We need a parts aligner for small assembly shops that run automatic screwdriving. An operator throws loose screws, pins or keys over a plate full of cavities, and the machine rocks and shakes the plate until every cavity holds one. It has to serve two pallets side by side, each 245.5 mm wide and 470 mm long and 2 kg with its parts. The process wants 19° of rocking each way at about 20° a second, and a shake of 2 mm each way at 1,390 strokes a minute, the same whether a lane is full or empty. Changing a pallet must take no tools.

It stands between benches, so keep it within 700 × 800 mm of floor with everything moving, and under 1 m high. Pallets load at 700 to 900 mm. Two people must be able to roll it away, so 150 kg at most. It gets a 220 V single-phase 16 A socket and should draw no more than 800 W in work. It runs two shifts, with a few minutes of care a week. Stray screws go everywhere and must not get into the works. The emergency stop follows ISO 13850: the rocking holds where it is, and nothing restarts by itself. A customer's fitter must be able to get the electrics and the rocking drive out without taking the machine apart.

We'll build 300 a year and I want the build cost around $4,000, so no tooling that needs thousands of parts to pay back. We have an ordinary machine builder's shop: mills, lathes, grinding, sheet metal, welding, saws, a router and paint. Castings, mouldings, extrusions, heat treatment and plating come from suppliers nearby, and catalogue parts arrive in days.

**Design reasoning**

## What 1,390 strokes and 19° ask for

At 1,390/min, a throw of 2 mm gives 0.002 × 145.6² = 42.4 m/s². I allow 6.2 kg for a table and add its 2 kg load: 8.2 × 42.4 ≈ 350 N, alternating at 23 Hz. This force decides the layout.

Rocking is slower. With 26 kg of cradle, two tables and 4 kg of load, about 42 kg tilts. Even if all of it sat 150 mm above the pivot, it would need 42 × 9.81 × 0.15 × sin 19° ≈ 20 N·m. I design for 50 N·m, to cover acceleration and the cover's drag.

## Two lanes that cancel each other

| Question | Option | Verdict |
|---|---|---|
| Shaken mass | One table for both lanes | 700 N goes into a light machine, or it carries 16 kg of dead counterweight |
| | **Two tables, moving oppositely** | Equal lanes cancel; one empty lane leaves 2 × 42.4 = 85 N |
| Shake source | Unbalanced vibrator | Stroke changes with load |
| | **Eccentric and rods** | Stroke is geometry: 2 mm each way |
| Tilt drive | Reducer on the pivot | 50 N·m exceeds a size 40 worm's 40 N·m |
| | **Crank, link and arm** | 60 mm crank and 150 mm arm multiply torque by 2.5, and the crank bounds the travel |

The tables shake along the tilt axis, so gravity never pulls along their stroke.

## Shaking without a servo

A stock 0.37 kW four-pole motor gives 2.5 N·m at 1,390/min. It drives the eccentric shaft 1:1 through a 15 mm toothed belt. The tables' inertia needs only 2 × 8.2 × 145.6² × 0.002² / 2 ≈ 0.7 N·m at its peak; the rest covers friction. A motor and inverter cost less than a servo, and no position feedback is needed.

Two lobes, half a turn apart, carry 6005 bearings in 90 mm rods. The small end rocks only ±1.3°, too little for balls to roll round, so it gets a PTFE-lined bush: 350 / (16 × 12) = 1.8 MPa. The rods lie 20 mm apart in height; the couple of 350 × 0.02 = 7 N·m runs through the cradle plate, between shaft housing and guides.

Each table rides on four size 15 guide blocks, on two rails that both tables share. Light tables matter: the windowed aluminium plate weighs about 1.8 kg. In steel it would add 3.4 kg and 143 N.

## Rocking, and stopping safely

A 2 N·m closed-loop stepper drives a 50:1 worm reducer. At 60% efficiency it stalls at 60 N·m, the reducer's peak, so a stalled motor stays within it. The rated 40 N·m gives 100 N·m at the cradle at mid-travel. The design load of 50 N·m asks for 20 N·m at the crank, or 0.67 N·m from the motor at about 420 rev/min. Towards the ends of travel the motor's torque falls, and 20° a second asks for up to about 720 rev/min.

The cradle turns on 25 mm stub shafts in pillow blocks 380 mm apart. Beyond 19°, urethane buffers act at 21° and steel pins stop the crank at 21.5°. The dead centres lie at 23.9°, so the link cannot pass over. Just before the pins, the link's lever at the crank shrinks to 24 mm, and a stalled motor loads it with 60 / 0.024 = 2.5 kN. Whether arm, bracket, deck and the reducer's output bearings carry that must be worked out before release.

A power-off brake holds the tilt. Gravity asks at most 20 / 2.5 / 50 = 0.16 N·m of it; the brake's rating has yet to be specified. The stop button drops the contactor and closes the brake; only Reset, then Start, brings motion back.

## Keeping stray screws out

A pleated bellows joins the fixed collar to the rocking skirt. At 19° its sides are about 99 and 241 mm high, inside its 50 to 260 mm range. The trays overhang the skirt. A steel strip with two felts closes the gap between them and drains to front and rear.

Pallets sit on ledges between side rails 246 mm apart. A push-pull toggle presses each against two steel pins; its spindle is set for 0.5 mm of squeeze, an estimated 330 N.

## Pieces, materials and processes

At 300 a year, dedicated dies and moulds are hard to repay. Everything made here comes from plate, sheet, tube or bar.

| Pieces | Material | Process and what it asks |
|---|---|---|
| Base plate, deck | S235, 12 mm | Laser; holes drilled in a jig after welding |
| Posts, side tubes | S235 tube 40 × 40 × 4 | Square saw cuts, welded |
| Cabinet shell | DC01, 1.5 mm | Punched flat with louvres, corners rolled |
| Collar, skirt, screen panel, door | DC01, 1.5 mm | Laser, rolled or bent where needed |
| Pivot stands, reducer bracket | S235 | Milled; edge threads |
| Cradle plate, cheeks, tilt arm, rail beds | 6061-T6 | Milled, doweled |
| Table plates, rods, drive blocks | 6061-T6 | Milled; related bores in one set-up |
| Bearing housing and cap | 6061-T6 | Turned; both bearing seats in one chucking |
| Crank; stub shafts | C45 | Milled and broached; turned and ground |
| Eccentric shaft | 42CrMo4 | Offset turning, ground seats |
| Wrist pins | 42CrMo4 | Turned, hardened where the bush runs, ground |
| Trays; lane rails and ledges | Phenolic laminate | Routed; sawn |

Motors, reducer, guides, bearings, clamps, bellows, feet, casters and all electronics are bought.

## Cables and grease

Only the shielded shake-motor cable and an earth wire cross the tilt joint, in slack loops near the pivot. No cable reaches a tray. Grease tubes run from two distributors to both ends of every guide block, fed by two nipples at the rear.

## Assembly and service

The frame is welded, then takes the stands and tilt drive. The cradle is built on the bench and lowered in. The cabinet drops over it, followed by electrics, bellows, skirt, tables and trays.

The electrical plate is 444 mm wide and 258 mm high, and the rear opening 464 × 266 mm. With the door off, and six coded plugs and four screws out, it lifts out. The reducer and its motor, together about 240 × 140 × 115 mm, fit through the same opening. Their bracket's two screws lie on top of the deck, inside the bellows, so the reducer has to come off bracket and crank from within the cabinet. Reaching the belt takes more: trays off and bellows down.

## Check against the brief

| Target | Verdict |
|---|---|
| Two pallets, 245.5 × 470 mm, 2 kg each | Met at nominal size: 246 mm lanes leave only 0.5 mm of play, so each is gauged at assembly; clamp set to 469.5 mm |
| Tool-free pallet change | Met: toggle clamps |
| 19° each way | Met, with buffers at 21° |
| 20° a second | To be tested at full load |
| 2 mm each way, 1,390/min, any load | Stroke met; speed under load to be tested |
| 700 × 800 mm floor | Met: 610 mm over the feet; about 750 mm deep at most, counting a clamp opened while the front is down |
| Under 1 m | Met: about 900 mm with the front raised, 960 mm if a clamp is open then |
| Loading at 700 to 900 mm | Met: 780 mm when level |
| 150 kg, rolls | Estimated 135 kg, to be weighed; rolls on four casters once the feet are screwed up |
| 220 V, 16 A, 800 W | Supply met: about 12 A with the inverter at 150%; draw to be measured |
| Two shifts, little care | To be tested; weekly greasing. If the guides fret in an endurance run, they need an automatic lubricator |
| Screws kept out | To be tested |
| ISO 13850 stop | Circuit laid out for it; performance level to be worked out, and stop to be tested. The button still lacks its yellow background: the model has white paint and a red tag |
| Electrics and tilt drive removable | Electrics met, through the rear door; unbolting the tilt drive inside the cabinet to be tested |
| $4,000 | Not costed: parts and shop hours have to be priced first; stock drives, sheet and plate without dedicated tooling serve it |

The weak spot is the guides: a stroke of 2 mm each way hardly moves fresh grease under the balls, so skipped greasing will cause fretting. Unequal lanes bring back up to 85 N of shaking. After an emergency stop the shake motor coasts, as it has no brake. That stays open: its run-down must be timed, and a brake motor fitted if the risk assessment finds it too long. A pallet of another length needs the clamp spindle reset.

design.py (build123d, millimetres) builds the pieces and their assembly, and ends with product, the parts list, where each made piece names the folder of its shop programs. Its other words: bodies: what moves as one, the first standing still; joins: how the copies of a body hold; joints: a tree, each at 0 in the pose drawn; loops: pins that close a linkage; couples: gears, screws, belts and cables; cables: drawn only; order: each copy with the way it comes from, and how far; show: about six seconds of the product at work; slings: cloth or cord fast to two bodies; carries: the load of its use; yearly: how many are made in a year; spec: the ratings, loads, sizes and flows of such a product; drives: what moves each axis; tools: tool points with their payload; unit: two parts of one bought reducer or screw. Part 1 of 4:

FILE: design.py
"""Two-table parts aligner: a cradle rocks 19 degrees each way, and two trays shake on it in opposition."""

from math import acos, asin, atan2, copysign, cos, degrees, dist, hypot, pi, radians, sin, tan

from build123d import *


# ---------------------------------------------------------------- threads and fits
PITCH = {4: 0.7, 5: 0.8, 6: 1.0, 8: 1.25, 10: 1.5, 12: 1.75, 16: 2.0}
TAP_DRILL = {4: 3.3, 5: 4.2, 6: 5.0, 8: 6.8, 10: 8.5, 16: 14.0}
CLEAR = {4: 4.5, 5: 5.5, 6: 6.6, 8: 9.0, 10: 11.0}
LOOSE = {4: 5.2, 5: 6.0, 6: 7.0}  # in sheet that meets a weldment or a large frame
COUNTERBORE = {4: (8, 4.5), 6: (11, 7), 8: (15, 8.5)}
COUNTERSINK = {4: 9.0, 5: 11.2, 6: 13.5}  # ISO 10642 heads
THREAD_DEPTH = {4: 13, 6: 16, 8: 18, 10: 22}  # of blind holes
LANE_THREAD, EDGE_THREAD = 18, 16
LEAD_IN = 0.5
SLIP = 0.02  # comes off a spigot that slides into an H7 bore
TIGHT, HOUSED = 0.01, 0.02  # goes on a k6 shaft seat; comes off an N7 housing seat
DOWEL_D, DOWEL_L, DOWEL_HOLE = 6, 20, 13
DOWEL_SLIP = 6.1  # in the piece that comes off its dowels
SHEET, PLATE = 1.5, 2
SEAM = 0.4  # root gap of a rolled band

# ---------------------------------------------------------------- cabinet
CABINET = (580, 510, 35)  # width, depth, corner radius
CABINET_Z, DECK_Z = 86, 444
CABINET_TOP_Z = DECK_Z + PLATE
WALL_Y = CABINET[1] / 2
TOP_OPENING = (434, 384, 20)
CABINET_SCREWS = [(x, y) for x in (-226, 226) for y in (-120, 120)]  # reached through holes that the bellows frame closes
LOUVRE = (50, 11, 5)  # length, width, height; the punch gives the hood straight ends
LOUVRE_PITCH, LOUVRE_COUNT, LOUVRE_Z = (85, 33), (4, 7), 270
RECESS_W, RECESS_Z, RECESS_LEAN, RECESS_LAP = 384, (223, 405), 14, 2
RECESS_H = RECESS_Z[1] - RECESS_Z[0] + RECESS_LAP
RECESS_DEPTH = RECESS_H * tan(radians(RECESS_LEAN))
RECESS_SLOPE = RECESS_H / cos(radians(RECESS_LEAN))
SCREEN_AT, SCREEN, SCREEN_CUTOUT = (18, 94), (200, 146, 6), (192, 138)  # cutout of a 7-inch panel
SCREEN_CLIPS = [(x, y) for x in (-60, 60) for y in (-1, 1)]
SELECTOR_AT, SELECTOR_TAG_AT = (157, 134), (159, 98)
BUTTON_HOLE = 22.3  # IEC 60947-5-1, 22 mm
COLLAR = (522, 452, 30)
PLINTH_T, PLINTH_H, PLINTH_INSET = 3, 12, 0.5  # the band under the collar; their seam runs all round
PLINTH = (COLLAR[0] - 2 * PLINTH_INSET, COLLAR[1] - 2 * PLINTH_INSET, COLLAR[2] - PLINTH_INSET)
COLLAR_Z, COLLAR_TOP_Z = CABINET_TOP_Z + PLINTH_H, 521
BUTTON_X, BUTTON_Z, TAG_Z, TAG = (0, 78, 156), 487, 510, (40, 15, 0.5)
DOOR_OPENING, DOOR, DOOR_Z = (464, 266), (500, 286, 8), 237  # the electrical plate passes the opening
DOOR_SCREWS = [(x, y) for x in (-241, 241) for y in (-120, 0, 120)]
CLINCH_HOLE = 5.4
FAN_AT, FAN, FAN_HOLES = (-80, -10), (80, 25), 71.5  # 80 mm fan; it faces the wire duct, above the deep fronts of the supplies
FAN_SLOTS = [(y, 2 * round((36**2 - y**2) ** 0.5)) for y in range(-28, 29, 8)]  # height, length
FAN_SLOT_W = 5
DOOR_STUD_AT = (160, -85)
ISOLATOR_AT, GLAND_AT, WALL_STUD_AT = (-60, 410), (-170, 410), (-212, 418)  # x, z on the rear wall
GLAND_HOLE, STUD_D = 16.2, 5

# ---------------------------------------------------------------- feet and casters
FEET = [(x, y) for x in (-250, 250) for y in (-215, 215)]
FOOT_X, FOOT_Y = FEET[-1]
FOOT_D = 110
CASTERS = [(x, y) for x in (-115, 115) for y in (-210, 210)]
CASTER_HOLES, CASTER_TRAIL, CASTER_AXLE, CASTER_WHEEL = 50, 24, 57, (50, 24)

# ---------------------------------------------------------------- frame
BASE, BASE_Z, FRAME_T = (572, 502, 31), 88, 12
TUBE, TUBE_WALL, TUBE_R = 40, 4, 6
BASE_EARTH_AT = (-212, 40)
POST_Z = BASE_Z + FRAME_T
POST_L = DECK_Z - FRAME_T - TUBE - POST_Z
SIDE_TUBE_L = 2 * FOOT_Y + TUBE
DECK = (544, 360, 10)
DECK_WINDOW, DECK_WINDOW_X = (260, 326, 20), 42
CABLE_HOLES, CABLE_HOLE_D = [(-125, 70), (200, -135)], 25
DECK_GLAND_AT = (-150, 115)
SADDLES, SADDLE, SADDLE_EAR = [(200, -112), (189, 72)], (26, 8, 62), 14

# ---------------------------------------------------------------- tilt axis
PIVOT_Z = 615
TILT, TILT_RANGE, TILT_STOP, TILT_END = 8.5, 19, 21, 21.5
PILLOW_X, PILLOW_H, PILLOW_BOLTS, PILLOW_BASE, PIVOT_D = 190, 36.5, 105, (140, 38, 15), 25  # UCP205
PILLOW_RING = (34, -14, 20)  # inner ring: outside, from, to
STAND_T, STAND_FOOT, STAND_WINDOW, STAND_DOWELS = 20, 170, 60, 50
STAND_H = PIVOT_Z - PILLOW_H - DECK_Z
CRANK_Y, CRANK_Z, CRANK_R, ARM_R = -90, 330, 60, 150
LINK_L = 289  # puts both dead centres at 23.9 degrees of tilt
CRANK_STOP, CRANK_STOP_R = (12, 35), 46  # two dowels halt the crank over 20 degrees short of its dead centres
CRANK_FACE_X, CRANK_T, CRANK_HUB_R, CRANK_HUB_L, CRANK_EYE_R = -80, 16, 20, 30, 14
OUTPUT_D, OUTPUT_KEY = 18, (6, 6, 25, 3.5)  # DIN 6885: width, height, length, depth in the shaft
BRACKET_X, BRACKET_T, BRACKET_W, BRACKET_SCREWS, BRACKET_DOWELS = -116, 14, 110, 80, 30
BRACKET_H, BRACKET_DROP = DECK_Z - FRAME_T - CRANK_Z, 8
REDUCER_PILOT, REDUCER_PCD, REDUCER_W, WORM_DROP, REDUCER_FLANGE, REDUCER_RATIO = 60, 75, 72, 40, 70, 50  # size 40
STEPPER, STEPPER_HOLES, STEPPER_PILOT = 86, 69.6, 73  # NEMA 34
STATOR_L, BRAKE_L, ENCODER_L = 65, 38, 17
EYE_D, BALL_W, EYE_REACH = 12, 16, 50  # M12 rod end, ISO 12240-4
BOLT_SHOULDER, EYE_SPACER = 20, (18, 4.3)  # ball and spacer outreach the shoulder, so the head clamps them
LINK_D, LINK_THREAD, LINK_SCREWED, LINK_HOLE = 16, 32, 18, 5
LINK_ROD_L = LINK_L - 2 * (EYE_REACH - LINK_SCREWED)
END_WASHER = (30, 3)
BUFFER_Y, BUFFER = 160, (30, 30)  # diameter, height
SENSOR_R, SENSOR_ANGLE, SENSOR_GAP, SENSOR_L, SENSOR_D = 70, 24, 2, 45, 12  # the edge of the vane trips the outer two at 20 degrees of tilt
SENSOR_BRACKET_X, SENSOR_BRACKET, SENSOR_FOOT_SCREWS = -122, (96, 124, 34, 3), (-21, 40)  # width, height, foot, thickness
SENSOR_SLOT = (12.6, 56)  # width, degrees
FLAG_T, FLAG_HEAD, FLAG_VANE, FLAG_SCREWS = 3, (48, 18), (8, 80), [(-16, 40), (16, 40)]

# ---------------------------------------------------------------- cradle, from the pivot
CRADLE_PLATE, CRADLE_T, CRADLE_TOP = (424, 336, 12), 15, 80
CRADLE_UNDER = CRADLE_TOP - CRADLE_T
CHEEK_X, CHEEK_W, CHEEK_R, CHEEK_SCREWS, CHEEK_DOWELS = 140, 140, 35, 96, 50
STUB_FLANGE, STUB_PCD, STUB_SPIGOT, STUB_SHOULDER_D = (60, 8), 44, 12, 32
STUB_X = CHEEK_X + CRADLE_T
STUB_SHOULDER = PILLOW_X + PILLOW_RING[1] - STUB_X
STUB_L = STUB_SHOULDER + 36
ARM_TOP, ARM_EYE_R, ARM_SCREWS, ARM_DOWELS = (-166, -48), 16, (-152, -84), (-134, -102)
ARM_X = CRANK_FACE_X - CRADLE_T / 2
BOLT_ACCESS = (48, 20)
CRADLE_EARTH_AT = (-45, 70)
RAIL_Y, RAIL, RAIL_PITCH, RAIL_COUNT = 130, (420, 15, 15), 60, 7  # size 15 profile rail
RAIL_SCREWS = [RAIL_PITCH * (k - RAIL_COUNT // 2) for k in range(RAIL_COUNT)]
BED, BED_SHOULDER, BED_SCREWS, BED_DOWELS = (420, 30, 27), 2.5, (-150, -30, 30, 150), (-200, 200)
BLOCK, BLOCK_HOLES, BLOCK_X = (61.4, 34, 28), 26, (68, 172)
RAIL_Z = CRADLE_TOP + BED[2]
TABLE_Z, TABLE_T = RAIL_Z + BLOCK[2], 10
BUFFER_POST_L = round(PIVOT_Z - DECK_Z - BUFFER[1] + BUFFER[0] / 2
                      + (CRADLE_UNDER - BUFFER[0] / 2 - BUFFER_Y * sin(radians(TILT_STOP))) / cos(radians(TILT_STOP)), 1)

# ---------------------------------------------------------------- grease lines of the guides
ELBOW, ELBOW_Z = (7, 10, 7), 19.5  # at both ends of each block, as a short stroke asks
DISTRIBUTOR, DISTRIBUTOR_X, DISTRIBUTOR_SCREWS, OUTLET_PITCH = (50, 30, 20), 170, 24, 12
NIPPLE_X, NIPPLE_Z = 200, 105  # in the skirt's rear wall

# ---------------------------------------------------------------- shake drive
THROW, ROD_L = 2, 90
FIXED_BEARING, FLOATING_BEARING, BIG_BEARING = (17, 47, 14, 26.5), (20, 42, 12, 27), (25, 47, 12, 32)  # 6303, 6004, 6005
FIXED_Z, FLOATING_Z, SHAFT_RELIEF = 14, 66, 0.2
HOUSING_D, HOUSING_FLANGE, HOUSING_PCD, HOUSING_SPIGOT, HOUSING_Z = 70, (100, 10), 86, 60, 11
CAP_T, CAP_PCD, CAP_BORE = 6, 58, 41  # the bore passes the locknut's socket, 34 across
SLEEVE_Z, SLEEVE_D, SLEEVE_BORE = FIXED_Z + FIXED_BEARING[2], 26, 20.1
LOBE_Z, LOBE_SHOULDER_D, LOBE_SHORT = (105, 85), 30, 0.2  # right table, left table
ROD_T, ROD_LIP, ROD_BIG_R, ROD_SMALL_R, ROD_WEB = 17, 1.5, 31, 16, 20
BUSH, BUSH_PLAY = (16, 18, 12), 0.03  # ISO 3547; the wrist pin is free to slide in it, so the big end alone sets the rod's height
BUSH_OVER = 0.03  # a wrapped bush is sold over size, for a plain H7 seat
BIG_LIP, BUSH_LIP, CIRCLIP_GROOVE = 42, 17, (49.5, 1.85)  # DIN 472
ROD_SEATS = [(0, BIG_BEARING[1] - HOUSED, BIG_LIP), (ROD_L, BUSH[1], BUSH_LIP)]  # x, seat, lip
WRIST_L, WRIST_SEAT, WRIST_TIGHT, WRIST_TAPER = 66, 25, 0.03, (1, 2.5)  # the pin is pressed into the drive block's boss
BOSS = (32, 22)
MOTOR_X, MOTOR_Z, MOTOR_PCD, MOTOR_SPIGOT, MOTOR_SHAFT = 85, -35, 85, 70, (14, 30)  # IEC 71 B14
MOTOR_PLATE, MOTOR_PLATE_T = (104, 190, 10), 8
BELT_TAKE_UP, BELT_SLACK = 4, 14  # the motor slides out to tension the belt, and in to lift it over the flanges
MOTOR_SLOT, MOTOR_SLOT_X = CLEAR[8] + BELT_TAKE_UP + BELT_SLACK, (BELT_SLACK - BELT_TAKE_UP) / 2
MOTOR_POSTS, MOTOR_POST_D = [(x, y) for x in (-34, 26) for y in (-80, 80)], 20
MOTOR_POST_L = CRADLE_UNDER - MOTOR_Z - MOTOR_PLATE_T
PULLEY_Z, PULLEY_L, PULLEY_TEETH, BELT_PITCH, BELT_W = -25, 28, 30, 5, 15  # HTD 5M
PULLEY_R = PULLEY_TEETH * BELT_PITCH / (2 * pi) - 0.57
KEY, KEY_Z = (5, 5, 18, 3), -14
LOCKNUT = (28, 8.7)  # GUK, M17 x 1

# ---------------------------------------------------------------- bellows and skirt
SKIRT, SKIRT_TOP = (512, 436, 30), 140
BELLOWS_CORNER, FOLD_DEPTH, FOLDS, FOLD_SAG, CUFF, CLOTH, CLOTH_RUN = 24, 18, 11, 0.45, 6, 1, 2.5
COLLAR_OPENING, COLLAR_ACCESS = (434, 362, 12), 12
LOWER_FRAME, LOWER_FRAME_T = (470, 394, 16), 3  # with chamfered corners
UPPER_OPENING = (476, 400, 16)  # in the top cuff
UPPER_FRAME, UPPER_FRAME_AT, UPPER_SPAN = (340, 15, 3), (245, 207), 280  # four strips under the cuff, each with two studs
UPPER_STUD = (4, 16)
LOWER_SCREWS = [(x, y) for a, b in ((226, 70), (180, 189)) for x in (-a, a) for y in (-b, b)]
UPPER_SCREWS = [(x, y) for a, b in ((UPPER_FRAME_AT[0], UPPER_SPAN / 2), (UPPER_SPAN / 2, UPPER_FRAME_AT[1])) for x in (-a, a) for y in (-b, b)]
SKIRT_OPENING, SKIRT_SCREWS = (440, 300, 4), [(x, y) for x in (-180, 0, 180) for y in (-160, 160)]
GAP_COVER_W, GAP_COVER_T, GAP_COVER_TAB, GAP_SCREW_X, GAP_SCREW_Z = 60, 3, 22, (-22, 22), 126
GAP_COVER_PLAY, GAP_NOTCH = 0.2, (GAP_COVER_W + 2, 2 * GAP_COVER_T)  # it lies in notches of the skirt, with its tabs outside
GAP_SEAL, GAP_SEAL_X = (6, 430, 6), 24  # felt, pressed 1 mm by the trays; what spills between them runs out at front and rear

# ---------------------------------------------------------------- tables and trays
TABLE_X, TABLE_L, TABLE_R = (38, 247), 416, (6, 22)
TABLE_WINDOWS = [((92, 68), (84, 64)), ((92, -68), (84, 64)), ((194, 0), (56, 170))]  # middle, size
TABLE_WINDOW_R = 10
TABLE_NOTCHES, TABLE_NOTCH_D = [(x, y) for x, y in UPPER_SCREWS if x > 0], 14  # ways to the bellows nuts
LANE_X, TRAY_W, TRAY_Y, TRAY_T, TRAY_R = 152, 270, (-290, 268), 10, (12, 5)
TRAY_Z = TABLE_Z + TABLE_T
TRAY_WINDOW, DRIVE_BLOCK = (72, 52, 4), (71, 51, 4)
DRIVE_SCREWS = [(x, y) for x in (-26, 26) for y in (-16, 16)]  # black and flush in the black block
TRAY_SCREWS = [(x, y) for x in (0, 85) for y in (-195, -100, 100, 195)]
TRAY_DOWELS = [(0, 0), (85, 0)]
LANE_RAIL, LANE_Y, LANE_RAIL_SCREWS = (12, 502, 45), 11, (-220, -110, 0, 110, 220)
LANE_RAIL_CORNER, LANE_RAIL_EDGE = 4, 3
LANE_RAIL_X = (TRAY_W - LANE_RAIL[0]) / 2
LEDGE, LEDGE_SCREWS = (22, LANE_RAIL[1], 10), (-225, 0, 225)
LEDGE_X = TRAY_W / 2 - LANE_RAIL[0] - LEDGE[0] / 2
STRIP, STRIP_SCREWS = (2 * LEDGE_X - LEDGE[0], LEDGE[0], LEDGE[2]), (-70, 70)
STRIP_Y = LANE_Y - (LEDGE[1] - STRIP[1]) / 2
STOP_PINS, STOP_PIN = [(-93, 258), (93, 258)], (15, 33)
CLAMP_Y, CLAMP_AXIS, CLAMP_FOOT, CLAMP_SCREWS = -288, 27, 6, [(-15, 27), (15, 27)]
PALLET_L, CLAMP_SQUEEZE, CLAMP_TIP = 470, 0.5, (24, 19)  # the spindle is set and locked so that the pallet squeezes the tip, with about 330 N
CLAMP_REACH = STOP_PINS[0][1] - STOP_PIN[0] / 2 - PALLET_L + CLAMP_SQUEEZE - CLAMP_Y
GRIP, GRIP_RIBS, GRIP_PITCH = (18, 41), 5, 6
CLAMP_BODY_PIN, CLAMP_LEVER_PIN, CLAMP_CRANK, CLAMP_PAST = -11, -28, 10, 3  # the lever stops 3 degrees past centre
CLAMP_KNEE = (-CLAMP_CRANK * cos(radians(CLAMP_PAST)), -CLAMP_CRANK * sin(radians(CLAMP_PAST)))

# ---------------------------------------------------------------- electrical plate, from the rear
PANEL_Y, PANEL_Z, PANEL_FOOT, PANEL_LIFT = 116, (POST_Z, 358), 90, 6  # it stands on the base plate, and lifts over the door's sill
PANEL_PLAY = 8  # to each rear post
PANEL_W = 2 * (FOOT_X - PANEL_PLAY) - TUBE
UPRIGHT, UPRIGHT_X, PANEL_SCREW_Z = (25, DECK_Z - FRAME_T - POST_Z, 8), 212, (118, 345)
EARTH_BAR, EARTH_BAR_Z, EARTH_BAR_SCREWS, EARTH_WAYS, EARTH_PITCH = (10, 50, 10), 390, 42, 6, 6  # on the left upright
UPPER_Z, DUCT_Z, LOWER_Z, LINK_Z = 294, 220, 152, 356  # rails, duct, and the links over the upper row
UPPER_DIN, LOWER_DIN, DUCT = ((-6, UPPER_Z), 400), ((-112, LOWER_Z), 184), ((-38, DUCT_Z), 332)  # middle, length; EN 60715 TS35
BREAKER, CONTACTOR = ((-158, UPPER_Z), (36, 85, 70)), ((-115, UPPER_Z), (45, 77, 80))  # middle, size
SAFETY_RELAY, BRAKE_RELAY, PLC = ((-79, UPPER_Z), (22.5, 96, 96)), ((-58, UPPER_Z), (16, 78, 62)), ((-3, UPPER_Z), (90, 90, 80))
TERMINALS, CONTROL_SUPPLY = ((-178, LOWER_Z), (52, 50, 52)), ((-130, LOWER_Z), (40, 90, 98))
LOW_TERMINALS, DRIVE_SUPPLY = ((-93, LOWER_Z), (30, 50, 52)), ((-48, LOWER_Z), (55, 90, 100))
FILTER, STEPPER_DRIVE, INVERTER = ((30, 173), (72, 48, 40)), ((52, 126), (118, 34, 76)), ((165, 186), (68, 128, 107))
PANEL_SOCKET, PANEL_KEY = (26, 60, 40), (18, 38)
MAINS_SOCKET, FRONT_SOCKET, TILT_SOCKET, FAN_SOCKET, SENSOR_SOCKET, SHAKE_SOCKET = [((x, UPPER_Z), PANEL_SOCKET) for x in (-192, 58, 88, 118, 148, 178)]
EAR = 6  # from a unit's side to its screws


# ---------------------------------------------------------------- hole patterns
def square(size):
    """Four holes on a square."""
    return [(x * size / 2, y * size / 2) for x in (-1, 1) for y in (-1, 1)]


def bolt_circle(diameter):
    """Four holes on a circle, at 45 degrees."""
    return square(diameter * cos(radians(45)))


def pair(span):
    return (-span / 2, span / 2)


def ears(unit):
    """The two screws of a unit on the electrical plate, at the ends of its longer side."""
    (x, y), (width, height, _) = unit
    return [(x + side, y) if width > height else (x, y + side) for side in pair(max(width, height) + 2 * EAR)]


def ends(strip):
    """The screws of a rail or duct on the electrical plate: at both ends and in the middle."""
    (x, y), length = strip
    return [(x + side * (length / 2 - 16), y) for side in (-1, 0, 1)]


def crank_angle(tilt):
    """The crank's angle about +X, from +Y, that gives this tilt."""
    y, z = -ARM_R * cos(radians(tilt)) - CRANK_Y, PIVOT_Z - CRANK_Z - ARM_R * sin(radians(tilt))
    reach = hypot(y, z)
    return degrees(atan2(z, y) + acos((CRANK_R**2 + reach**2 - LINK_L**2) / (2 * CRANK_R * reach)))


def crank_stop(side):
    """Where a stop pin touches the crank's flank, on the reducer bracket; side: 1 front down, -1 rear down."""
    flank = asin((CRANK_HUB_R + CRANK_STOP[0] / 2) / CRANK_STOP_R) - asin((CRANK_HUB_R - CRANK_EYE_R) / CRANK_R)
    angle = radians(crank_angle(side * TILT_END)) + side * flank
    return CRANK_STOP_R * cos(angle), CRANK_STOP_R * sin(angle)


CRANK_STOPS = [crank_stop(side) for side in (-1, 1)]
STAND_SCREWS = [(x, y) for x in pair(2 * PILLOW_X) for y in pair(PILLOW_BOLTS)]
STAND_PINS = [(x, y) for x in pair(2 * PILLOW_X) for y in pair(STAND_DOWELS)]
BUFFER_POSTS = [(-PILLOW_X, y) for y in pair(2 * BUFFER_Y)]
HANGER_SCREWS = [(BRACKET_X + BRACKET_T / 2, CRANK_Y + y) for y in pair(BRACKET_SCREWS)]
HANGER_PINS = [(BRACKET_X + BRACKET_T / 2, CRANK_Y + y) for y in pair(BRACKET_DOWELS)]
SENSOR_SCREWS = [(SENSOR_BRACKET_X + SENSOR_FOOT_SCREWS[0], y) for y in pair(SENSOR_FOOT_SCREWS[1])]
CASTER_SCREWS = [(x + u, y + v) for x, y in CASTERS for u, v in square(CASTER_HOLES)]
SADDLE_SCREWS = [(x, y + SADDLE_EAR) for x, y in SADDLES]
CRADLE_SCREWS = [(x, y) for x in pair(2 * CHEEK_X + CRADLE_T) for y in pair(CHEEK_SCREWS)] + [(ARM_X, y) for y in ARM_SCREWS]
CRADLE_PINS = [(x, y) for x in pair(2 * CHEEK_X + CRADLE_T) for y in pair(CHEEK_DOWELS)] + [(ARM_X, y) for y in ARM_DOWELS]
POST_SCREWS = [(MOTOR_X + x, y) for x, y in MOTOR_POSTS]
BED_BOLTS = [(x, y) for y in pair(2 * RAIL_Y) for x in BED_SCREWS]
BED_PINS = [(x, y) for y in pair(2 * RAIL_Y) for x in BED_DOWELS]
BLOCKS = [(x, y) for x in BLOCK_X for y in pair(2 * RAIL_Y)]
BLOCK_SCREWS = [(x + u, y + v) for x, y in BLOCKS for u, v in square(BLOCK_HOLES)]
ELBOWS = [(x + end, y) for x, y in BLOCKS for end in pair(BLOCK[0] + ELBOW[0])]
DISTRIBUTOR_HOLES = [(x + u, 0) for x in pair(2 * DISTRIBUTOR_X) for u in pair(DISTRIBUTOR_SCREWS)]
NIPPLES = [(x, NIPPLE_Z) for x in pair(2 * NIPPLE_X)]
DRIVE_THREADS = [(ROD_L + x, y) for x, y in DRIVE_SCREWS]
LANE_SCREWS = [(x, LANE_Y + y) for x in pair(2 * LANE_RAIL_X) for y in LANE_RAIL_SCREWS]
FLOOR_SCREWS = [(x, LANE_Y + y) for x in pair(2 * LEDGE_X) for y in LEDGE_SCREWS] + [(x, STRIP_Y) for x in STRIP_SCREWS]
CLAMP_HOLES = [(x, CLAMP_Y + y) for x, y in CLAMP_SCREWS]
UNIT_SCREWS = [*ears(INVERTER), *ears(STEPPER_DRIVE), *ears(FILTER)]
STRIP_HOLES = [*ends(UPPER_DIN), *ends(LOWER_DIN), *ends(DUCT)]
PANEL_SCREWS = [(x, z) for x in pair(2 * UPRIGHT_X) for z in PANEL_SCREW_Z]
UPRIGHT_THREADS = {5: [(0, z - POST_Z) for z in PANEL_SCREW_Z], 4: [(0, EARTH_BAR_Z + z - POST_Z) for z in pair(EARTH_BAR_SCREWS)]}
FAN_SCREWS = [(FAN_AT[0] + x, FAN_AT[1] + y) for x, y in square(FAN_HOLES)]
TABLE_THREADS, TABLE_PINS = [[(LANE_X + x, y) for x, y in points] for points in (TRAY_SCREWS, TRAY_DOWELS)]

# ---------------------------------------------------------------- flat outlines
RECESS_CHEEK = [(0, -4), (6, -4), (RECESS_DEPTH + 8, RECESS_H + 5), (0, RECESS_H + 5)]
STAND = [(-STAND_FOOT / 2, 0), (STAND_FOOT / 2, 0), (PILLOW_BASE[0] / 2, STAND_H), (-PILLOW_BASE[0] / 2, STAND_H)]
CRANK_KEYWAY = OUTPUT_D / 2 + OUTPUT_KEY[1] - OUTPUT_KEY[3] + 0.3
FLAG_Y = FLAG_SCREWS[0][1]
FLAG_HALF = [(FLAG_VANE[0] / 2, -FLAG_VANE[1]), (FLAG_VANE[0] / 2, 20 - FLAG_VANE[1]), (FLAG_HEAD[0] / 2, FLAG_Y - FLAG_HEAD[1] / 2),
             (FLAG_HEAD[0] / 2, FLAG_Y + FLAG_HEAD[1] / 2)]
FLAG = FLAG_HALF + [(-x, y) for x, y in FLAG_HALF[::-1]]
ROD_WEB_X = (ROD_L + ROD_BIG_R - ROD_SMALL_R) / 2
MOTOR_PLATE_BORE = MOTOR_SPIGOT + 0.4
GAP_COVER_L = SKIRT[1] + 2 * (GAP_COVER_PLAY + GAP_COVER_T)

# ---------------------------------------------------------------- turned outlines as (radius, z)
FIXED_R, JOURNAL_R, RELIEF_R = (FIXED_BEARING[0] + TIGHT) / 2, (FLOATING_BEARING[0] + TIGHT) / 2, (FLOATING_BEARING[0] - SHAFT_RELIEF) / 2
SEAT_R, BORE_R, FLOAT_R = (PIVOT_D - SLIP) / 2, (FIXED_BEARING[1] - HOUSED) / 2, (FLOATING_BEARING[1] + SLIP / 2) / 2
SHAFT_THREAD_Z = (PULLEY_Z + PULLEY_L, FIXED_Z + 1)
JOURNAL = [(MOTOR_SHAFT[0] / 2 - LEAD_IN, PULLEY_Z), (MOTOR_SHAFT[0] / 2, PULLEY_Z + LEAD_IN), (MOTOR_SHAFT[0] / 2, SHAFT_THREAD_Z[0]),
           (FIXED_R - 0.8, SHAFT_THREAD_Z[0]), (FIXED_R, SHAFT_THREAD_Z[0] + 0.8), (FIXED_R, SLEEVE_Z + 1), (RELIEF_R - LEAD_IN, SLEEVE_Z + 1),
           (RELIEF_R, SLEEVE_Z + 1 + LEAD_IN), (RELIEF_R, FLOATING_Z - 2), (JOURNAL_R, FLOATING_Z - 1), (JOURNAL_R, LOBE_Z[1] + LOBE_SHORT)]
LOBE_MIDDLE = (LOBE_Z[0] + LOBE_Z[1] + BIG_BEARING[2]) / 2
LOBE_R, LOBE_FROM, LOBE_TO = (BIG_BEARING[0] + TIGHT) / 2, LOBE_Z[0] - LOBE_MIDDLE, LOBE_Z[0] + BIG_BEARING[2] - LOBE_SHORT - LOBE_MIDDLE
LOBE = [(LOBE_R - 0.3, LOBE_TO), (LOBE_R, LOBE_TO - 0.3), (LOBE_R, LOBE_FROM), (LOBE_SHOULDER_D / 2, LOBE_FROM), (LOBE_SHOULDER_D / 2, 0)]
STUB_JOURNAL = [(SEAT_R - 1, STUB_L), (SEAT_R, STUB_L - 1), (SEAT_R, STUB_SHOULDER), (STUB_SHOULDER_D / 2, STUB_SHOULDER),
                (STUB_SHOULDER_D / 2, STUB_FLANGE[1]), (STUB_FLANGE[0] / 2, STUB_FLANGE[1]), (STUB_FLANGE[0] / 2, 0)]
STUB_BACK = [(SEAT_R - LEAD_IN, -STUB_SPIGOT), (SEAT_R, LEAD_IN - STUB_SPIGOT), (SEAT_R, 0), (STUB_FLANGE[0] / 2, 0)]
HOUSING_BODY = [(HOUSING_D / 2 - LEAD_IN, HOUSING_Z), (HOUSING_D / 2, HOUSING_Z + LEAD_IN), (HOUSING_D / 2, CRADLE_UNDER - HOUSING_FLANGE[1]),
                (HOUSING_FLANGE[0] / 2, CRADLE_UNDER - HOUSING_FLANGE[1]), (HOUSING_FLANGE[0] / 2, CRADLE_UNDER)]
HOUSING_NOSE = [((HOUSING_SPIGOT - SLIP) / 2 - 1, CRADLE_TOP), ((HOUSING_SPIGOT - SLIP) / 2, CRADLE_TOP - 1),
                ((HOUSING_SPIGOT - SLIP) / 2, CRADLE_UNDER), (HOUSING_FLANGE[0] / 2, CRADLE_UNDER)]
# The lower bearing is pressed in against the shoulder and locates the shaft; the upper one floats in the H7 bore above it.
HOUSING_BORE = [(BORE_R + 1, HOUSING_Z), (BORE_R, HOUSING_Z + 1), (BORE_R, SLEEVE_Z), (FLOAT_R, SLEEVE_Z), (FLOAT_R, CRADLE_TOP - 1), (FLOAT_R + 1, CRADLE_TOP)]
CAP_NOSE = FIXED_Z - HOUSING_Z
CAP = [(BORE_R - 0.05 - LEAD_IN, CAP_NOSE), (BORE_R - 0.05, CAP_NOSE - LEAD_IN), (BORE_R - 0.05, 0), (HOUSING_D / 2, 0), (HOUSING_D / 2, -CAP_T)]
WRIST_R = (BUSH[0] - SLIP) / 2  # f6, for the ISO 3547 bush
WRIST = [(WRIST_R - LEAD_IN, WRIST_L), (WRIST_R, WRIST_L - LEAD_IN), (WRIST_R, WRIST_TAPER[1]), (WRIST_R - WRIST_TAPER[0], 0)]
WRIST_BORE, BOSS_R = 2 * WRIST_R - WRIST_TIGHT, (BOSS[0] - SLIP) / 2
LINK_END = [(EYE_D / 2 - 1.2, LINK_ROD_L / 2), (EYE_D / 2, LINK_ROD_L / 2 - 1.2), (EYE_D / 2, LINK_ROD_L / 2 - LINK_THREAD - 4),
            (LINK_D / 2, LINK_ROD_L / 2 - LINK_THREAD - 6)]
RINGS = {  # outside, bore, length
    "inner sleeve": (SLEEVE_D, SLEEVE_BORE, FLOATING_Z - SLEEVE_Z),
    "lobe spacer": (FLOATING_BEARING[3], SLEEVE_BORE, LOBE_Z[1] - FLOATING_Z - FLOATING_BEARING[2]),
    "eye spacer": (EYE_SPACER[0], EYE_D + 0.1, EYE_SPACER[1]),
    "end washer": (END_WASHER[0], CLEAR[6], END_WASHER[1]),
}
RING_EDGE = 0.3

# ---------------------------------------------------------------- bought parts, to their catalogue sizes
HEX_KEY = {4: 3, 5: 4, 6: 5, 8: 6, 10: 8}
CAP_HEAD = {4: 7, 5: 8.5, 6: 10, 8: 13, 10: 16}
BUTTON_HEAD = {4: (7.6, 2.2), 5: (9.5, 2.75), 6: (10.5, 3.3)}
NUT = {4: (7, 5), 5: (8, 4.7), 6: (10, 5.2), 12: (18, 6), 16: (24, 14.8)}
TOOTHED_T = 0.6
CAP_FOOT = [(12, 4), (12, 6), (11.5, 6)]  # the rim that keeps a button in its bezel
FOOT_NECK_Z, FOOT_STUD_Z = 36, 125
PILLOW_SET_SCREW_Z = 16
WHEEL_D, WHEEL_W, WORM_D = 62, 20, 17
OUTPUT_SHOULDER = CRANK_FACE_X - CRANK_HUB_L - BRACKET_X + REDUCER_W / 2
OUTPUT_END = OUTPUT_SHOULDER + CRANK_HUB_L - 0.5  # the shaft's end is ordered to the length of the hub
OUTPUT_KEY_Z = (OUTPUT_SHOULDER + OUTPUT_END) / 2
TERMINAL_BOX, MOTOR_GLAND_Y = (-82, 0, -62), 58
PULLEY_HUB, PULLEY_SCREW_Z = (36, 8), 4
RAIL_SCREW_Z = 9.7
BELLOWS_TOP = Pos(0, 0, PIVOT_Z - COLLAR_TOP_Z) * Rot(TILT, 0, 0) * Pos(0, 0, CRADLE_TOP)
SCREEN_FRONT, DISPLAY = (194, 122, 9), (154, 88, 10)  # width, height, height of the middle
CONTACTS, ISOLATOR = (30, 38, 26), (42, 42, 40)
TERMINAL_STEP, DIN_LIFT = 14, 5
DUCT_SECTION = (40, 60)
DUCT_PITCH, DUCT_SLOTS = 15, 21
MOTOR_SOCKET, SCREEN_SOCKET, SOCKET_DEPTH, PLUG_L, SENSOR_PLUG = (30, 22), (19, 9), 6, 16, (15, 30)
STEPPER_SOCKET = Plane((0, -48, -STATOR_L - 20), x_dir=(1, 0, 0), z_dir=(0, -1, 0))
SCREEN_BACK = Plane((60, -40, -30), x_dir=(1, 0, 0), z_dir=(0, 0, -1))

ON, UNDER = (Align.CENTER, Align.CENTER, Align.MIN), (Align.CENTER, Align.CENTER, Align.MAX)


# ================================================================ features that many pieces share
def section(points):
    """The half section of a round piece."""
    with BuildSketch(Plane.XZ) as half:
        Polygon(*points, align=None)
    return half.sketch


def closed(outline):
    """A turned outline, closed along its axis."""
    return [(0, outline[0][1]), *outline, (0, outline[-1][1])]


def holes(points, diameter, plane=Plane.XY, depth=None):
    with Locations(plane), Locations(*points):
        Hole(diameter / 2, depth)


def blind_threads(points, size, plane, depth=None):
    """Tapped holes, drilled three pitches deeper than their thread."""
    depth = depth or THREAD_DEPTH[size]
    holes(points, size, plane, depth)
    holes(points, TAP_DRILL[size], plane, depth + 3 * PITCH[size])


def counterbores(points, size, z):
    with Locations(Plane.XY.offset(z)), Locations(*points):
        CounterBoreHole(CLEAR[size] / 2, COUNTERBORE[size][0] / 2, COUNTERBORE[size][1])


def countersinks(points, size, plane):
    with Locations(plane), Locations(*points):
        CounterSinkHole(CLEAR[size] / 2, COUNTERSINK[size] / 2, counter_sink_angle=90)


def seat(diameter, thickness):
    """An H7 bore right through the origin, with a lead-in on both faces."""
    with Locations(Plane.XY.offset(thickness), underside()):
        CounterSinkHole(diameter / 2, diameter / 2 + LEAD_IN, counter_sink_angle=90)


def underside(z=0):
    return Plane((0, 0, z), x_dir=(1, 0, 0), z_dir=(0, 0, -1))


def flipped(points):
    """Points of the top view, as they lie on the underside."""
    return [(x, -y) for x, y in points]


def edge_face(y):
    """The narrow face of a plate at y."""
    return Plane((0, y, 0), x_dir=(1, 0, 0), z_dir=(0, 1, 0))


def along_edge(places, thickness):
    return [(x, -thickness / 2) for x in places]


def band(size, z, thickness=SHEET):
    """The plan of a rolled band, with its seam at the rear."""
    width, depth, radius = size
    with BuildSketch(Plane.XY.offset(z)) as plan:
        RectangleRounded(width, depth, radius)
        RectangleRounded(width - 2 * thickness, depth - 2 * thickness, radius - thickness, mode=Mode.SUBTRACT)
        with Locations((0, depth / 2)):
            Rectangle(SEAM, 4 * thickness, mode=Mode.SUBTRACT)
    return plan.sketch


def octagon(width, depth, corner, plane=Plane.XY):
    with BuildSketch(plane) as outline:
        Rectangle(width, depth)
        chamfer(outline.vertices(), corner)
    return outline.sketch


def tangent(point, centre, radius, side):
    """Where a line from the point touches the circle."""
    angle = atan2(point[1] - centre[1], point[0] - centre[0]) + side * acos(radius / dist(point, centre))
    return centre[0] + radius * cos(angle), centre[1] + radius * sin(angle)


def lug(left, right, centre, radius):
    """A plate that hangs from its top edge and tapers to a round end."""
    a, b = tangent(left, centre, radius, 1), tangent(right, centre, radius, -1)
    with BuildSketch() as outline:
        with BuildLine():
            Polyline(b, right, left, a)
            ThreePointArc(a, (centre[0], centre[1] - radius), b)
        make_face()
    return outline.sketch


def lever(big, small, length):
    """Two round ends, joined by their tangents."""
    lean = asin((big - small) / length)
    a, b = (big * sin(lean), big * cos(lean)), (length + small * sin(lean), small * cos(lean))
    with BuildSketch() as outline:
        with BuildLine():
            Line(a, b)
            ThreePointArc(b, (length + small, 0), (b[0], -b[1]))
            Line((b[0], -b[1]), (a[0], -a[1]))
            ThreePointArc((a[0], -a[1]), (-big, 0), a)
        make_face()
    return outline.sketch


def bent(points, thickness, plane):
    """The section of a bent sheet: points run along its outside, turning left; the inside radius is one thickness."""
    with BuildSketch(plane) as profile:
        with BuildLine():
            outside = FilletPolyline(*points, radius=2 * thickness)
            offset(outside, thickness, side=Side.LEFT)
        make_face()
    return profile.sketch


def ring_outline(name):
    outside, bore, length = RINGS[name]
    r, e = outside / 2, RING_EDGE
    return [(bore / 2, 0), (r - e, 0), (r, e), (r, length - e), (r - e, length), (bore / 2 + e, length), (bore / 2, length - e)]


def ring(name):
    with BuildPart() as piece:
        revolve(section(ring_outline(name)), Axis.Z)
    return piece.part


def pillar(diameter, length, size):
    """A round post, tapped at both ends."""
    with BuildPart() as piece:
        Cylinder(diameter / 2, length, align=ON)
        chamfer(piece.edges().filter_by(GeomType.CIRCLE), LEAD_IN)
        for end in (Plane.XY.offset(length), underside()):
            blind_threads([(0, 0)], size, end)
    return piece.part


# ================================================================ frame
def make_base_plate():
    with BuildPart() as piece:
        with BuildSketch():
            RectangleRounded(*BASE)
        extrude(amount=FRAME_T)
        holes(FEET, 16)
        holes(CASTER_SCREWS, 6)
        holes([BASE_EARTH_AT], 5)
    return piece.part


def tube():
    with BuildSketch() as profile:
        RectangleRounded(TUBE, TUBE, TUBE_R)
        RectangleRounded(TUBE - 2 * TUBE_WALL, TUBE - 2 * TUBE_WALL, TUBE_R - TUBE_WALL, mode=Mode.SUBTRACT)
    return profile.sketch


def make_post():
    with BuildPart() as piece:
        extrude(tube(), POST_L)
    return piece.part


def make_plate_upright():
    """A flat bar between base plate and deck, for the electrical plate and the earth bar."""
    with BuildPart() as piece:
        Box(*UPRIGHT, align=(Align.CENTER, Align.MIN, Align.MIN))
        for size, points in UPRIGHT_THREADS.items():
            holes(points, size)
    return piece.part


def make_side_tube():
    with BuildPart() as piece:
        extrude(tube(), SIDE_TUBE_L / 2, both=True)
    return piece.part


def make_deck():
    with BuildPart() as piece:
        with BuildSketch():
            RectangleRounded(*DECK)
            with Locations((DECK_WINDOW_X, 0)):
                RectangleRounded(*DECK_WINDOW, mode=Mode.SUBTRACT)
        extrude(amount=FRAME_T)
        holes(CABLE_HOLES, CABLE_HOLE_D)
        holes(STAND_SCREWS, CLEAR[10])
        holes(BUFFER_POSTS + HANGER_SCREWS, CLEAR[8])
        holes(STAND_PINS, DOWEL_D)
        holes(HANGER_PINS, DOWEL_SLIP)
        holes(SADDLE_SCREWS, 4)
        holes(CABINET_SCREWS, 6)
        holes(SENSOR_SCREWS, 5)
        holes([DECK_GLAND_AT], 16)
    return piece.part


# ================================================================ cabinet
def louvre():
    """The hood of one louvre, open toward -y."""
    length, width, height = LOUVRE
    with BuildPart() as hood:
        with BuildSketch(Plane.YZ):
            Polygon((-width / 2, 0), (width / 2, 0), (-width / 2, height), align=None)
        extrude(amount=length / 2, both=True)
        with BuildSketch(Plane.XZ):
            Trapezoid(length, height, 45, align=(Align.CENTER, Align.MIN))
        extrude(amount=width, both=True, mode=Mode.INTERSECT)
    return hood.part


def make_cabinet_shell():
    hood = louvre()
    sides = [Plane((s * CABINET[0] / 2, 0, LOUVRE_Z), x_dir=(0, s, 0), z_dir=(s, 0, 0)) for s in (1, -1)]
    front, rear = Plane.XZ.offset(WALL_Y), Plane.XZ.offset(-WALL_Y)
    with BuildPart() as piece:
        extrude(band(CABINET, CABINET_Z), DECK_Z - CABINET_Z)
        with Locations(*sides), GridLocations(*LOUVRE_PITCH, *LOUVRE_COUNT):
            add(hood)
        with Locations(*[side.offset(-SHEET) for side in sides]), GridLocations(*LOUVRE_PITCH, *LOUVRE_COUNT):
            add(hood, mode=Mode.SUBTRACT)
        with Locations(front), Locations((0, sum(RECESS_Z) / 2)):
            Box(RECESS_W, RECESS_Z[1] - RECESS_Z[0], 4 * SHEET, mode=Mode.SUBTRACT)
        with Locations(rear), Locations((0, DOOR_Z)):
            Box(*DOOR_OPENING, 4 * SHEET, mode=Mode.SUBTRACT)
        holes([(x, DOOR_Z + z) for x, z in DOOR_SCREWS], CLINCH_HOLE, rear, 2 * SHEET)
        for place, diameter in ((ISOLATOR_AT, BUTTON_HOLE), (GLAND_AT, GLAND_HOLE), (WALL_STUD_AT, STUD_D)):
            holes([place], diameter, rear, 2 * SHEET)
    return piece.part


def make_cabinet_top():
    with BuildPart() as piece:
        with BuildSketch():
            RectangleRounded(*CABINET)
            RectangleRounded(*TOP_OPENING, mode=Mode.SUBTRACT)
        extrude(amount=PLATE)
        holes(CABINET_SCREWS, LOOSE[6])
    return piece.part


def make_screen_panel():
    """The leaning back of the recess, with its roof bent forward."""
    lean = radians(RECESS_LEAN)
    corner = RECESS_SLOPE + SHEET * tan(pi / 4 + lean / 2)
    roof = RECESS_DEPTH + corner - RECESS_SLOPE
    outside = [(0, -SHEET), (corner, -SHEET), (corner - roof * sin(lean), roof * cos(lean) - SHEET)]
    with BuildPart() as piece:
        extrude(bent(outside, SHEET, Plane.YZ), RECESS_W / 2, both=True)
        with BuildSketch():
            with Locations(SCREEN_AT):
                RectangleRounded(*SCREEN_CUTOUT, 1)
        extrude(amount=-SHEET, mode=Mode.SUBTRACT)
        holes([SELECTOR_AT], BUTTON_HOLE, depth=SHEET)
    return piece.part


def make_recess_cheek():
    with BuildPart() as piece:
        with BuildSketch():
            Polygon(*RECESS_CHEEK, align=None)
        extrude(amount=SHEET)
    return piece.part


def make_collar_plinth():
    with BuildPart() as piece:
        extrude(band(PLINTH, CABINET_TOP_Z, PLINTH_T), PLINTH_H)
    return piece.part


def make_collar():
    with BuildPart() as piece:
        extrude(band(COLLAR, COLLAR_Z), COLLAR_TOP_Z - PLATE - COLLAR_Z)
        holes([(x, BUTTON_Z) for x in BUTTON_X], BUTTON_HOLE, Plane.XZ.offset(COLLAR[1] / 2), 2 * SHEET)
    return piece.part


def make_collar_ledge():
    with BuildPart() as piece:
        with BuildSketch():
            RectangleRounded(*COLLAR)
            RectangleRounded(*COLLAR_OPENING, mode=Mode.SUBTRACT)
        extrude(amount=PLATE)
        holes(CABINET_SCREWS, COLLAR_ACCESS)
        holes(LOWER_SCREWS, CLINCH_HOLE)
    return piece.part


def make_rear_door():
    with BuildPart() as piece:
        with BuildSketch():
            RectangleRounded(*DOOR)
            for y, length in FAN_SLOTS:
                with Locations((FAN_AT[0], FAN_AT[1] + y)):
                    SlotOverall(length, FAN_SLOT_W, mode=Mode.SUBTRACT)
        extrude(amount=SHEET)
        holes(DOOR_SCREWS, LOOSE[4])
        holes(FAN_SCREWS, CLEAR[4])
        holes([DOOR_STUD_AT], STUD_D)
    return piece.part


def make_electrical_plate():
    outside = [(PANEL_Z[0], PANEL_FOOT), (PANEL_Z[0], -PLATE), (PANEL_Z[1], -PLATE)]
    with BuildPart() as piece:
        extrude(bent(outside, PLATE, Plane.YZ), PANEL_W / 2, both=True)
        holes(UNIT_SCREWS + STRIP_HOLES, CLINCH_HOLE, depth=PLATE)
        holes(PANEL_SCREWS, LOOSE[5], depth=PLATE)
    return piece.part


# ================================================================ tilt drive
def make_pivot_stand():
    foot = Plane.XZ
    with BuildPart() as piece:
        with BuildSketch():
            Polygon(*STAND, align=None)
        extrude(amount=STAND_T)
        holes([(0, STAND_H / 2)], STAND_WINDOW)
        blind_threads(along_edge(pair(PILLOW_BOLTS), STAND_T), 10, edge_face(STAND_H))
        blind_threads([(x, STAND_T / 2) for x in pair(PILLOW_BOLTS)], 10, foot)
        holes([(x, STAND_T / 2) for x in pair(STAND_DOWELS)], DOWEL_SLIP, foot, DOWEL_HOLE)
    return piece.part


def make_reducer_bracket():
    with BuildPart() as piece:
        extrude(lug((-BRACKET_W / 2, BRACKET_H), (BRACKET_W / 2, BRACKET_H), (0, -BRACKET_DROP), BRACKET_W / 2), BRACKET_T)
        seat(REDUCER_PILOT, BRACKET_T)
        holes(CRANK_STOPS, CRANK_STOP[0])
        counterbores(bolt_circle(REDUCER_PCD), 6, BRACKET_T)
        blind_threads(along_edge(pair(BRACKET_SCREWS), BRACKET_T), 8, edge_face(BRACKET_H))
        holes(along_edge(pair(BRACKET_DOWELS), BRACKET_T), DOWEL_D, edge_face(BRACKET_H), DOWEL_HOLE)
    return piece.part


def make_crank():
    with BuildPart() as piece:
        extrude(lever(CRANK_HUB_R, CRANK_EYE_R, CRANK_R), CRANK_T)
        with Locations((0, 0, CRANK_T)):
            Cylinder(CRANK_HUB_R, CRANK_HUB_L - CRANK_T, align=ON)
        seat(OUTPUT_D, CRANK_HUB_L)
        Box(CRANK_KEYWAY, OUTPUT_KEY[0], CRANK_HUB_L, align=(Align.MIN, Align.CENTER, Align.MIN), mode=Mode.SUBTRACT)
        holes([(CRANK_R, 0)], 10)
    return piece.part


def make_link_rod():
    with BuildPart() as piece:
        revolve(section(closed(LINK_END + [(r, -z) for r, z in LINK_END[::-1]])), Axis.Z)
        holes([(0, 0)], LINK_HOLE, Plane.YZ)  # takes a bar while the locknuts are tightened
    return piece.part


def make_eye_spacer():
    return ring("eye spacer")


def make_end_washer():
    return ring("end washer")


def make_buffer_post():
    return pillar(BUFFER[0], BUFFER_POST_L, 8)


def make_sensor_bracket():
    width, height, foot, thickness = SENSOR_BRACKET
    with BuildPart() as piece:
        extrude(bent([(-foot, 0), (thickness, 0), (thickness, height)], thickness, Plane.XZ), width / 2, both=True)
        with BuildSketch(Plane.YZ):
            with BuildLine(mode=Mode.PRIVATE) as path:
                CenterArc((0, PIVOT_Z - DECK_Z), SENSOR_R, 270 - SENSOR_SLOT[1] / 2, SENSOR_SLOT[1])
            SlotArc(path.wire(), SENSOR_SLOT[0])
        extrude(amount=thickness, mode=Mode.SUBTRACT)
        holes([(x - SENSOR_BRACKET_X, y) for x, y in SENSOR_SCREWS], CLEAR[5])
    return piece.part


def make_flag():
    with BuildPart() as piece:
        with BuildSketch():
            Polygon(*FLAG, align=None)
        extrude(amount=FLAG_T)
        holes(FLAG_SCREWS, CLEAR[5])
    return piece.part


# ================================================================ cradle
def make_cradle_plate():
    with BuildPart() as piece:
        with BuildSketch():
            RectangleRounded(*CRADLE_PLATE)
            with Locations(*STAND_SCREWS):
                SlotOverall(*BOLT_ACCESS, rotation=90, mode=Mode.SUBTRACT)
        extrude(amount=CRADLE_T)
        seat(HOUSING_SPIGOT, CRADLE_T)
        counterbores(CRADLE_SCREWS + POST_SCREWS, 8, CRADLE_T)
        holes(CRADLE_PINS + BED_PINS, DOWEL_D)
        holes(bolt_circle(HOUSING_PCD) + BED_BOLTS, 6)
        holes([*SKIRT_SCREWS, *DISTRIBUTOR_HOLES, CRADLE_EARTH_AT], 5)
    return piece.part


def make_cheek():
    with BuildPart() as piece:
        extrude(lug((-CHEEK_W / 2, CRADLE_UNDER), (CHEEK_W / 2, CRADLE_UNDER), (0, 0), CHEEK_R), CRADLE_T)
        seat(PIVOT_D, CRADLE_T)
        holes(bolt_circle(STUB_PCD), 6)
        holes(FLAG_SCREWS, 5)
        blind_threads(along_edge(pair(CHEEK_SCREWS), CRADLE_T), 8, edge_face(CRADLE_UNDER), EDGE_THREAD)
        holes(along_edge(pair(CHEEK_DOWELS), CRADLE_T), DOWEL_SLIP, edge_face(CRADLE_UNDER), DOWEL_HOLE)
    return piece.part


def make_tilt_arm():
    with BuildPart() as piece:
        extrude(lug((ARM_TOP[0], CRADLE_UNDER), (ARM_TOP[1], CRADLE_UNDER), (-ARM_R, 0), ARM_EYE_R), CRADLE_T)
        holes([(-ARM_R, 0)], 10)
        blind_threads(along_edge(ARM_SCREWS, CRADLE_T), 8, edge_face(CRADLE_UNDER), EDGE_THREAD)
        holes(along_edge(ARM_DOWELS, CRADLE_T), DOWEL_SLIP, edge_face(CRADLE_UNDER), DOWEL_HOLE)
    return piece.part


def make_stub_shaft():
    with BuildPart() as piece:
        revolve(section(closed(STUB_JOURNAL + STUB_BACK[-2::-1])), Axis.Z)
        holes(bolt_circle(STUB_PCD), CLEAR[6])
    return piece.part

def make_rail_bed():
    length, width, height = BED
    with BuildPart() as piece:
        Box(length, width, height + BED_SHOULDER, align=ON)
        with Locations((0, RAIL[1] / 2, height)):
            Box(length, width, BED_SHOULDER, align=(Align.CENTER, Align.MAX, Align.MIN), mode=Mode.SUBTRACT)
        blind_threads([(x, 0) for x in RAIL_SCREWS], 4, Plane.XY.offset(height))
        counterbores([(x, 0) for x in BED_SCREWS], 6, height)
        holes([(x, 0) for x in BED_DOWELS], DOWEL_SLIP)
    return piece.part


# ================================================================ shake drive
def make_bearing_housing():
    with BuildPart() as piece:
        revolve(section(HOUSING_BODY + HOUSING_NOSE[-2::-1] + HOUSING_BORE[::-1]), Axis.Z)
        holes(bolt_circle(HOUSING_PCD), CLEAR[6])
        blind_threads(bolt_circle(CAP_PCD), 4, underside(HOUSING_Z))
    return piece.part


def make_bearing_cap():
    with BuildPart() as piece:
        revolve(section(closed(CAP)), Axis.Z)
        holes([(0, 0)], CAP_BORE)
        countersinks(bolt_circle(CAP_PCD), 4, underside(-CAP_T))
    return piece.part


def make_inner_sleeve():
    return ring("inner sleeve")


def make_lobe_spacer():
    return ring("lobe spacer")


def keyway(key, diameter, z):
    """A closed keyway toward +x, DIN 6885 form A."""
    with BuildSketch(Plane.YZ.offset(diameter / 2 - key[3])) as slot:
        with Locations((0, z)):
            SlotOverall(key[2], key[0], rotation=90)
    return slot.sketch


def make_eccentric_shaft():
    with BuildPart() as lobe:
        revolve(section(closed(LOBE)), Axis.Z)
    with BuildPart() as piece:
        revolve(section(closed(JOURNAL)), Axis.Z)
        with Locations(Pos(THROW, 0, LOBE_MIDDLE), Pos(-THROW, 0, LOBE_MIDDLE) * Rot(180, 0, 0)):
            add(lobe.part)
        blind_threads([(THROW, 0)], 6, Plane.XY.offset(LOBE_MIDDLE + LOBE_TO))
        extrude(keyway(KEY, MOTOR_SHAFT[0], KEY_Z), KEY[1], mode=Mode.SUBTRACT)
    return piece.part


def make_connecting_rod():
    with BuildPart() as piece:
        extrude(lever(ROD_BIG_R, ROD_SMALL_R, ROD_L), ROD_T)
        for x, bore, lip in ROD_SEATS:
            holes([(x, 0)], lip)
            with Locations((x, 0, ROD_T)):
                CounterSinkHole(bore / 2, bore / 2 + LEAD_IN, ROD_T - ROD_LIP, counter_sink_angle=90)
        with Locations((0, 0, ROD_LIP + BIG_BEARING[2])):
            Cylinder(CIRCLIP_GROOVE[0] / 2, CIRCLIP_GROOVE[1], align=ON, mode=Mode.SUBTRACT)
        holes([(ROD_WEB_X, 0)], ROD_WEB)
    return piece.part


def make_wrist_pin():
    with BuildPart() as piece:
        revolve(section(closed(WRIST)), Axis.Z)
        blind_threads([(0, 0)], 6, Plane.XY.offset(WRIST_L))
    return piece.part


def make_motor_plate():
    with BuildPart() as piece:
        with BuildSketch():
            RectangleRounded(*MOTOR_PLATE)
            with Locations(*[(x + MOTOR_SLOT_X, y) for x, y in MOTOR_POSTS]):
                SlotOverall(MOTOR_SLOT, CLEAR[8], mode=Mode.SUBTRACT)
        extrude(amount=MOTOR_PLATE_T)
        holes([(0, 0)], MOTOR_PLATE_BORE)
        holes(bolt_circle(MOTOR_PCD), CLEAR[6])
    return piece.part


def make_motor_post():
    return pillar(MOTOR_POST_D, MOTOR_POST_L, 8)


# ================================================================ skirt and bellows frames
def make_lower_bellows_frame():
    with BuildPart() as piece:
        with BuildSketch():
            add(octagon(*LOWER_FRAME))
            RectangleRounded(*COLLAR_OPENING, mode=Mode.SUBTRACT)
        extrude(amount=LOWER_FRAME_T)
        holes(LOWER_SCREWS, LOOSE[4])
    return piece.part


def make_upper_bellows_frame():
    """One of four strips, which go in through the cuff's opening."""
    with BuildPart() as piece:
        Box(*UPPER_FRAME, align=ON)
        holes([(x, 0) for x in pair(UPPER_SPAN)], UPPER_STUD[0])
    return piece.part


def make_skirt_floor():
    with BuildPart() as piece:
        with BuildSketch():
            RectangleRounded(*SKIRT)
            RectangleRounded(*SKIRT_OPENING, mode=Mode.SUBTRACT)
        extrude(amount=PLATE)
        holes(SKIRT_SCREWS, LOOSE[5])
        holes(UPPER_SCREWS, LOOSE[4])
    return piece.part


def make_skirt():
    with BuildPart() as piece:
        extrude(band(SKIRT, CRADLE_TOP + PLATE), SKIRT_TOP - CRADLE_TOP - PLATE)
        with Locations((0, 0, SKIRT_TOP)):
            Box(GAP_NOTCH[0], GAP_COVER_L, GAP_NOTCH[1], align=UNDER, mode=Mode.SUBTRACT)
        holes([(x, GAP_SCREW_Z) for x in GAP_SCREW_X], CLINCH_HOLE, Plane.XZ)
        holes(NIPPLES, CLEAR[6], Plane.XZ.offset(-SKIRT[1] / 2), 2 * SHEET)
    return piece.part


def make_gap_cover():
    y = GAP_COVER_L / 2
    with BuildPart() as piece:
        extrude(bent([(y, -GAP_COVER_TAB), (y, 0), (-y, 0), (-y, -GAP_COVER_TAB)], GAP_COVER_T, Plane.YZ), GAP_COVER_W / 2, both=True)
        holes([(x, GAP_SCREW_Z - SKIRT_TOP) for x in GAP_SCREW_X], LOOSE[4], Plane.XZ)
    return piece.part


# ================================================================ tables and trays
def table_plan():
    with BuildSketch() as plan:
        with Locations((sum(TABLE_X) / 2, 0)):
            Rectangle(TABLE_X[1] - TABLE_X[0], TABLE_L)
        fillet(plan.vertices().group_by(Axis.X)[0], TABLE_R[0])
        fillet(plan.vertices().group_by(Axis.X)[-1], TABLE_R[1])
    return plan.sketch


def make_table_plate():
    with BuildPart() as piece:
        with BuildSketch():
            add(table_plan())
            for middle, size in TABLE_WINDOWS:
                with Locations(middle):
                    RectangleRounded(*size, TABLE_WINDOW_R, mode=Mode.SUBTRACT)
        extrude(amount=TABLE_T)
        holes(TABLE_NOTCHES, TABLE_NOTCH_D)
        with Locations((ROD_L, 0, TABLE_T)):
            CounterSinkHole(BOSS[0] / 2, BOSS[0] / 2 + LEAD_IN, counter_sink_angle=90)
        counterbores(BLOCK_SCREWS, 4, TABLE_T)
        holes(TABLE_THREADS + DRIVE_THREADS, 5)
        holes(TABLE_PINS, DOWEL_D)
    return piece.part


def make_drive_block():
    """Lies flush in the tray's window, on its face z = 0; its boss passes the table plate and holds the wrist pin."""
    end = TRAY_T + BOSS[1]
    with BuildPart() as piece:
        with BuildSketch():
            RectangleRounded(*DRIVE_BLOCK)
        extrude(amount=TRAY_T)
        with Locations((0, 0, TRAY_T)):
            Cylinder(BOSS_R, BOSS[1], align=ON)
        chamfer(piece.edges().group_by(Axis.Z)[-1], LEAD_IN)
        with Locations((0, 0, end)):
            CounterSinkHole(WRIST_BORE / 2, WRIST_BORE / 2 + LEAD_IN, WRIST_SEAT, counter_sink_angle=90)
        countersinks([(0, 0)], 6, underside())
        countersinks(DRIVE_SCREWS, 5, underside())
    return piece.part


def make_right_tray():
    with BuildPart() as piece:
        with BuildSketch() as plan:
            with Locations((0, sum(TRAY_Y) / 2)):
                Rectangle(TRAY_W, TRAY_Y[1] - TRAY_Y[0])
            fillet(plan.vertices().group_by(Axis.Y)[0], TRAY_R[0])
            fillet(plan.vertices().group_by(Axis.Y)[-1], TRAY_R[1])
            with Locations((ROD_L - LANE_X, 0)):
                RectangleRounded(*TRAY_WINDOW, mode=Mode.SUBTRACT)
        extrude(amount=TRAY_T)
        countersinks(TRAY_SCREWS, 5, Plane.XY.offset(TRAY_T))
        countersinks(flipped(LANE_SCREWS + FLOOR_SCREWS), 4, underside())
        countersinks(flipped(STOP_PINS), 6, underside())
        holes(TRAY_DOWELS, DOWEL_SLIP)
        holes(CLAMP_HOLES, 5)
    return piece.part


def make_left_tray():
    right = make_right_tray()
    with BuildPart() as piece:
        mirror(right, Plane.YZ)
    return piece.part
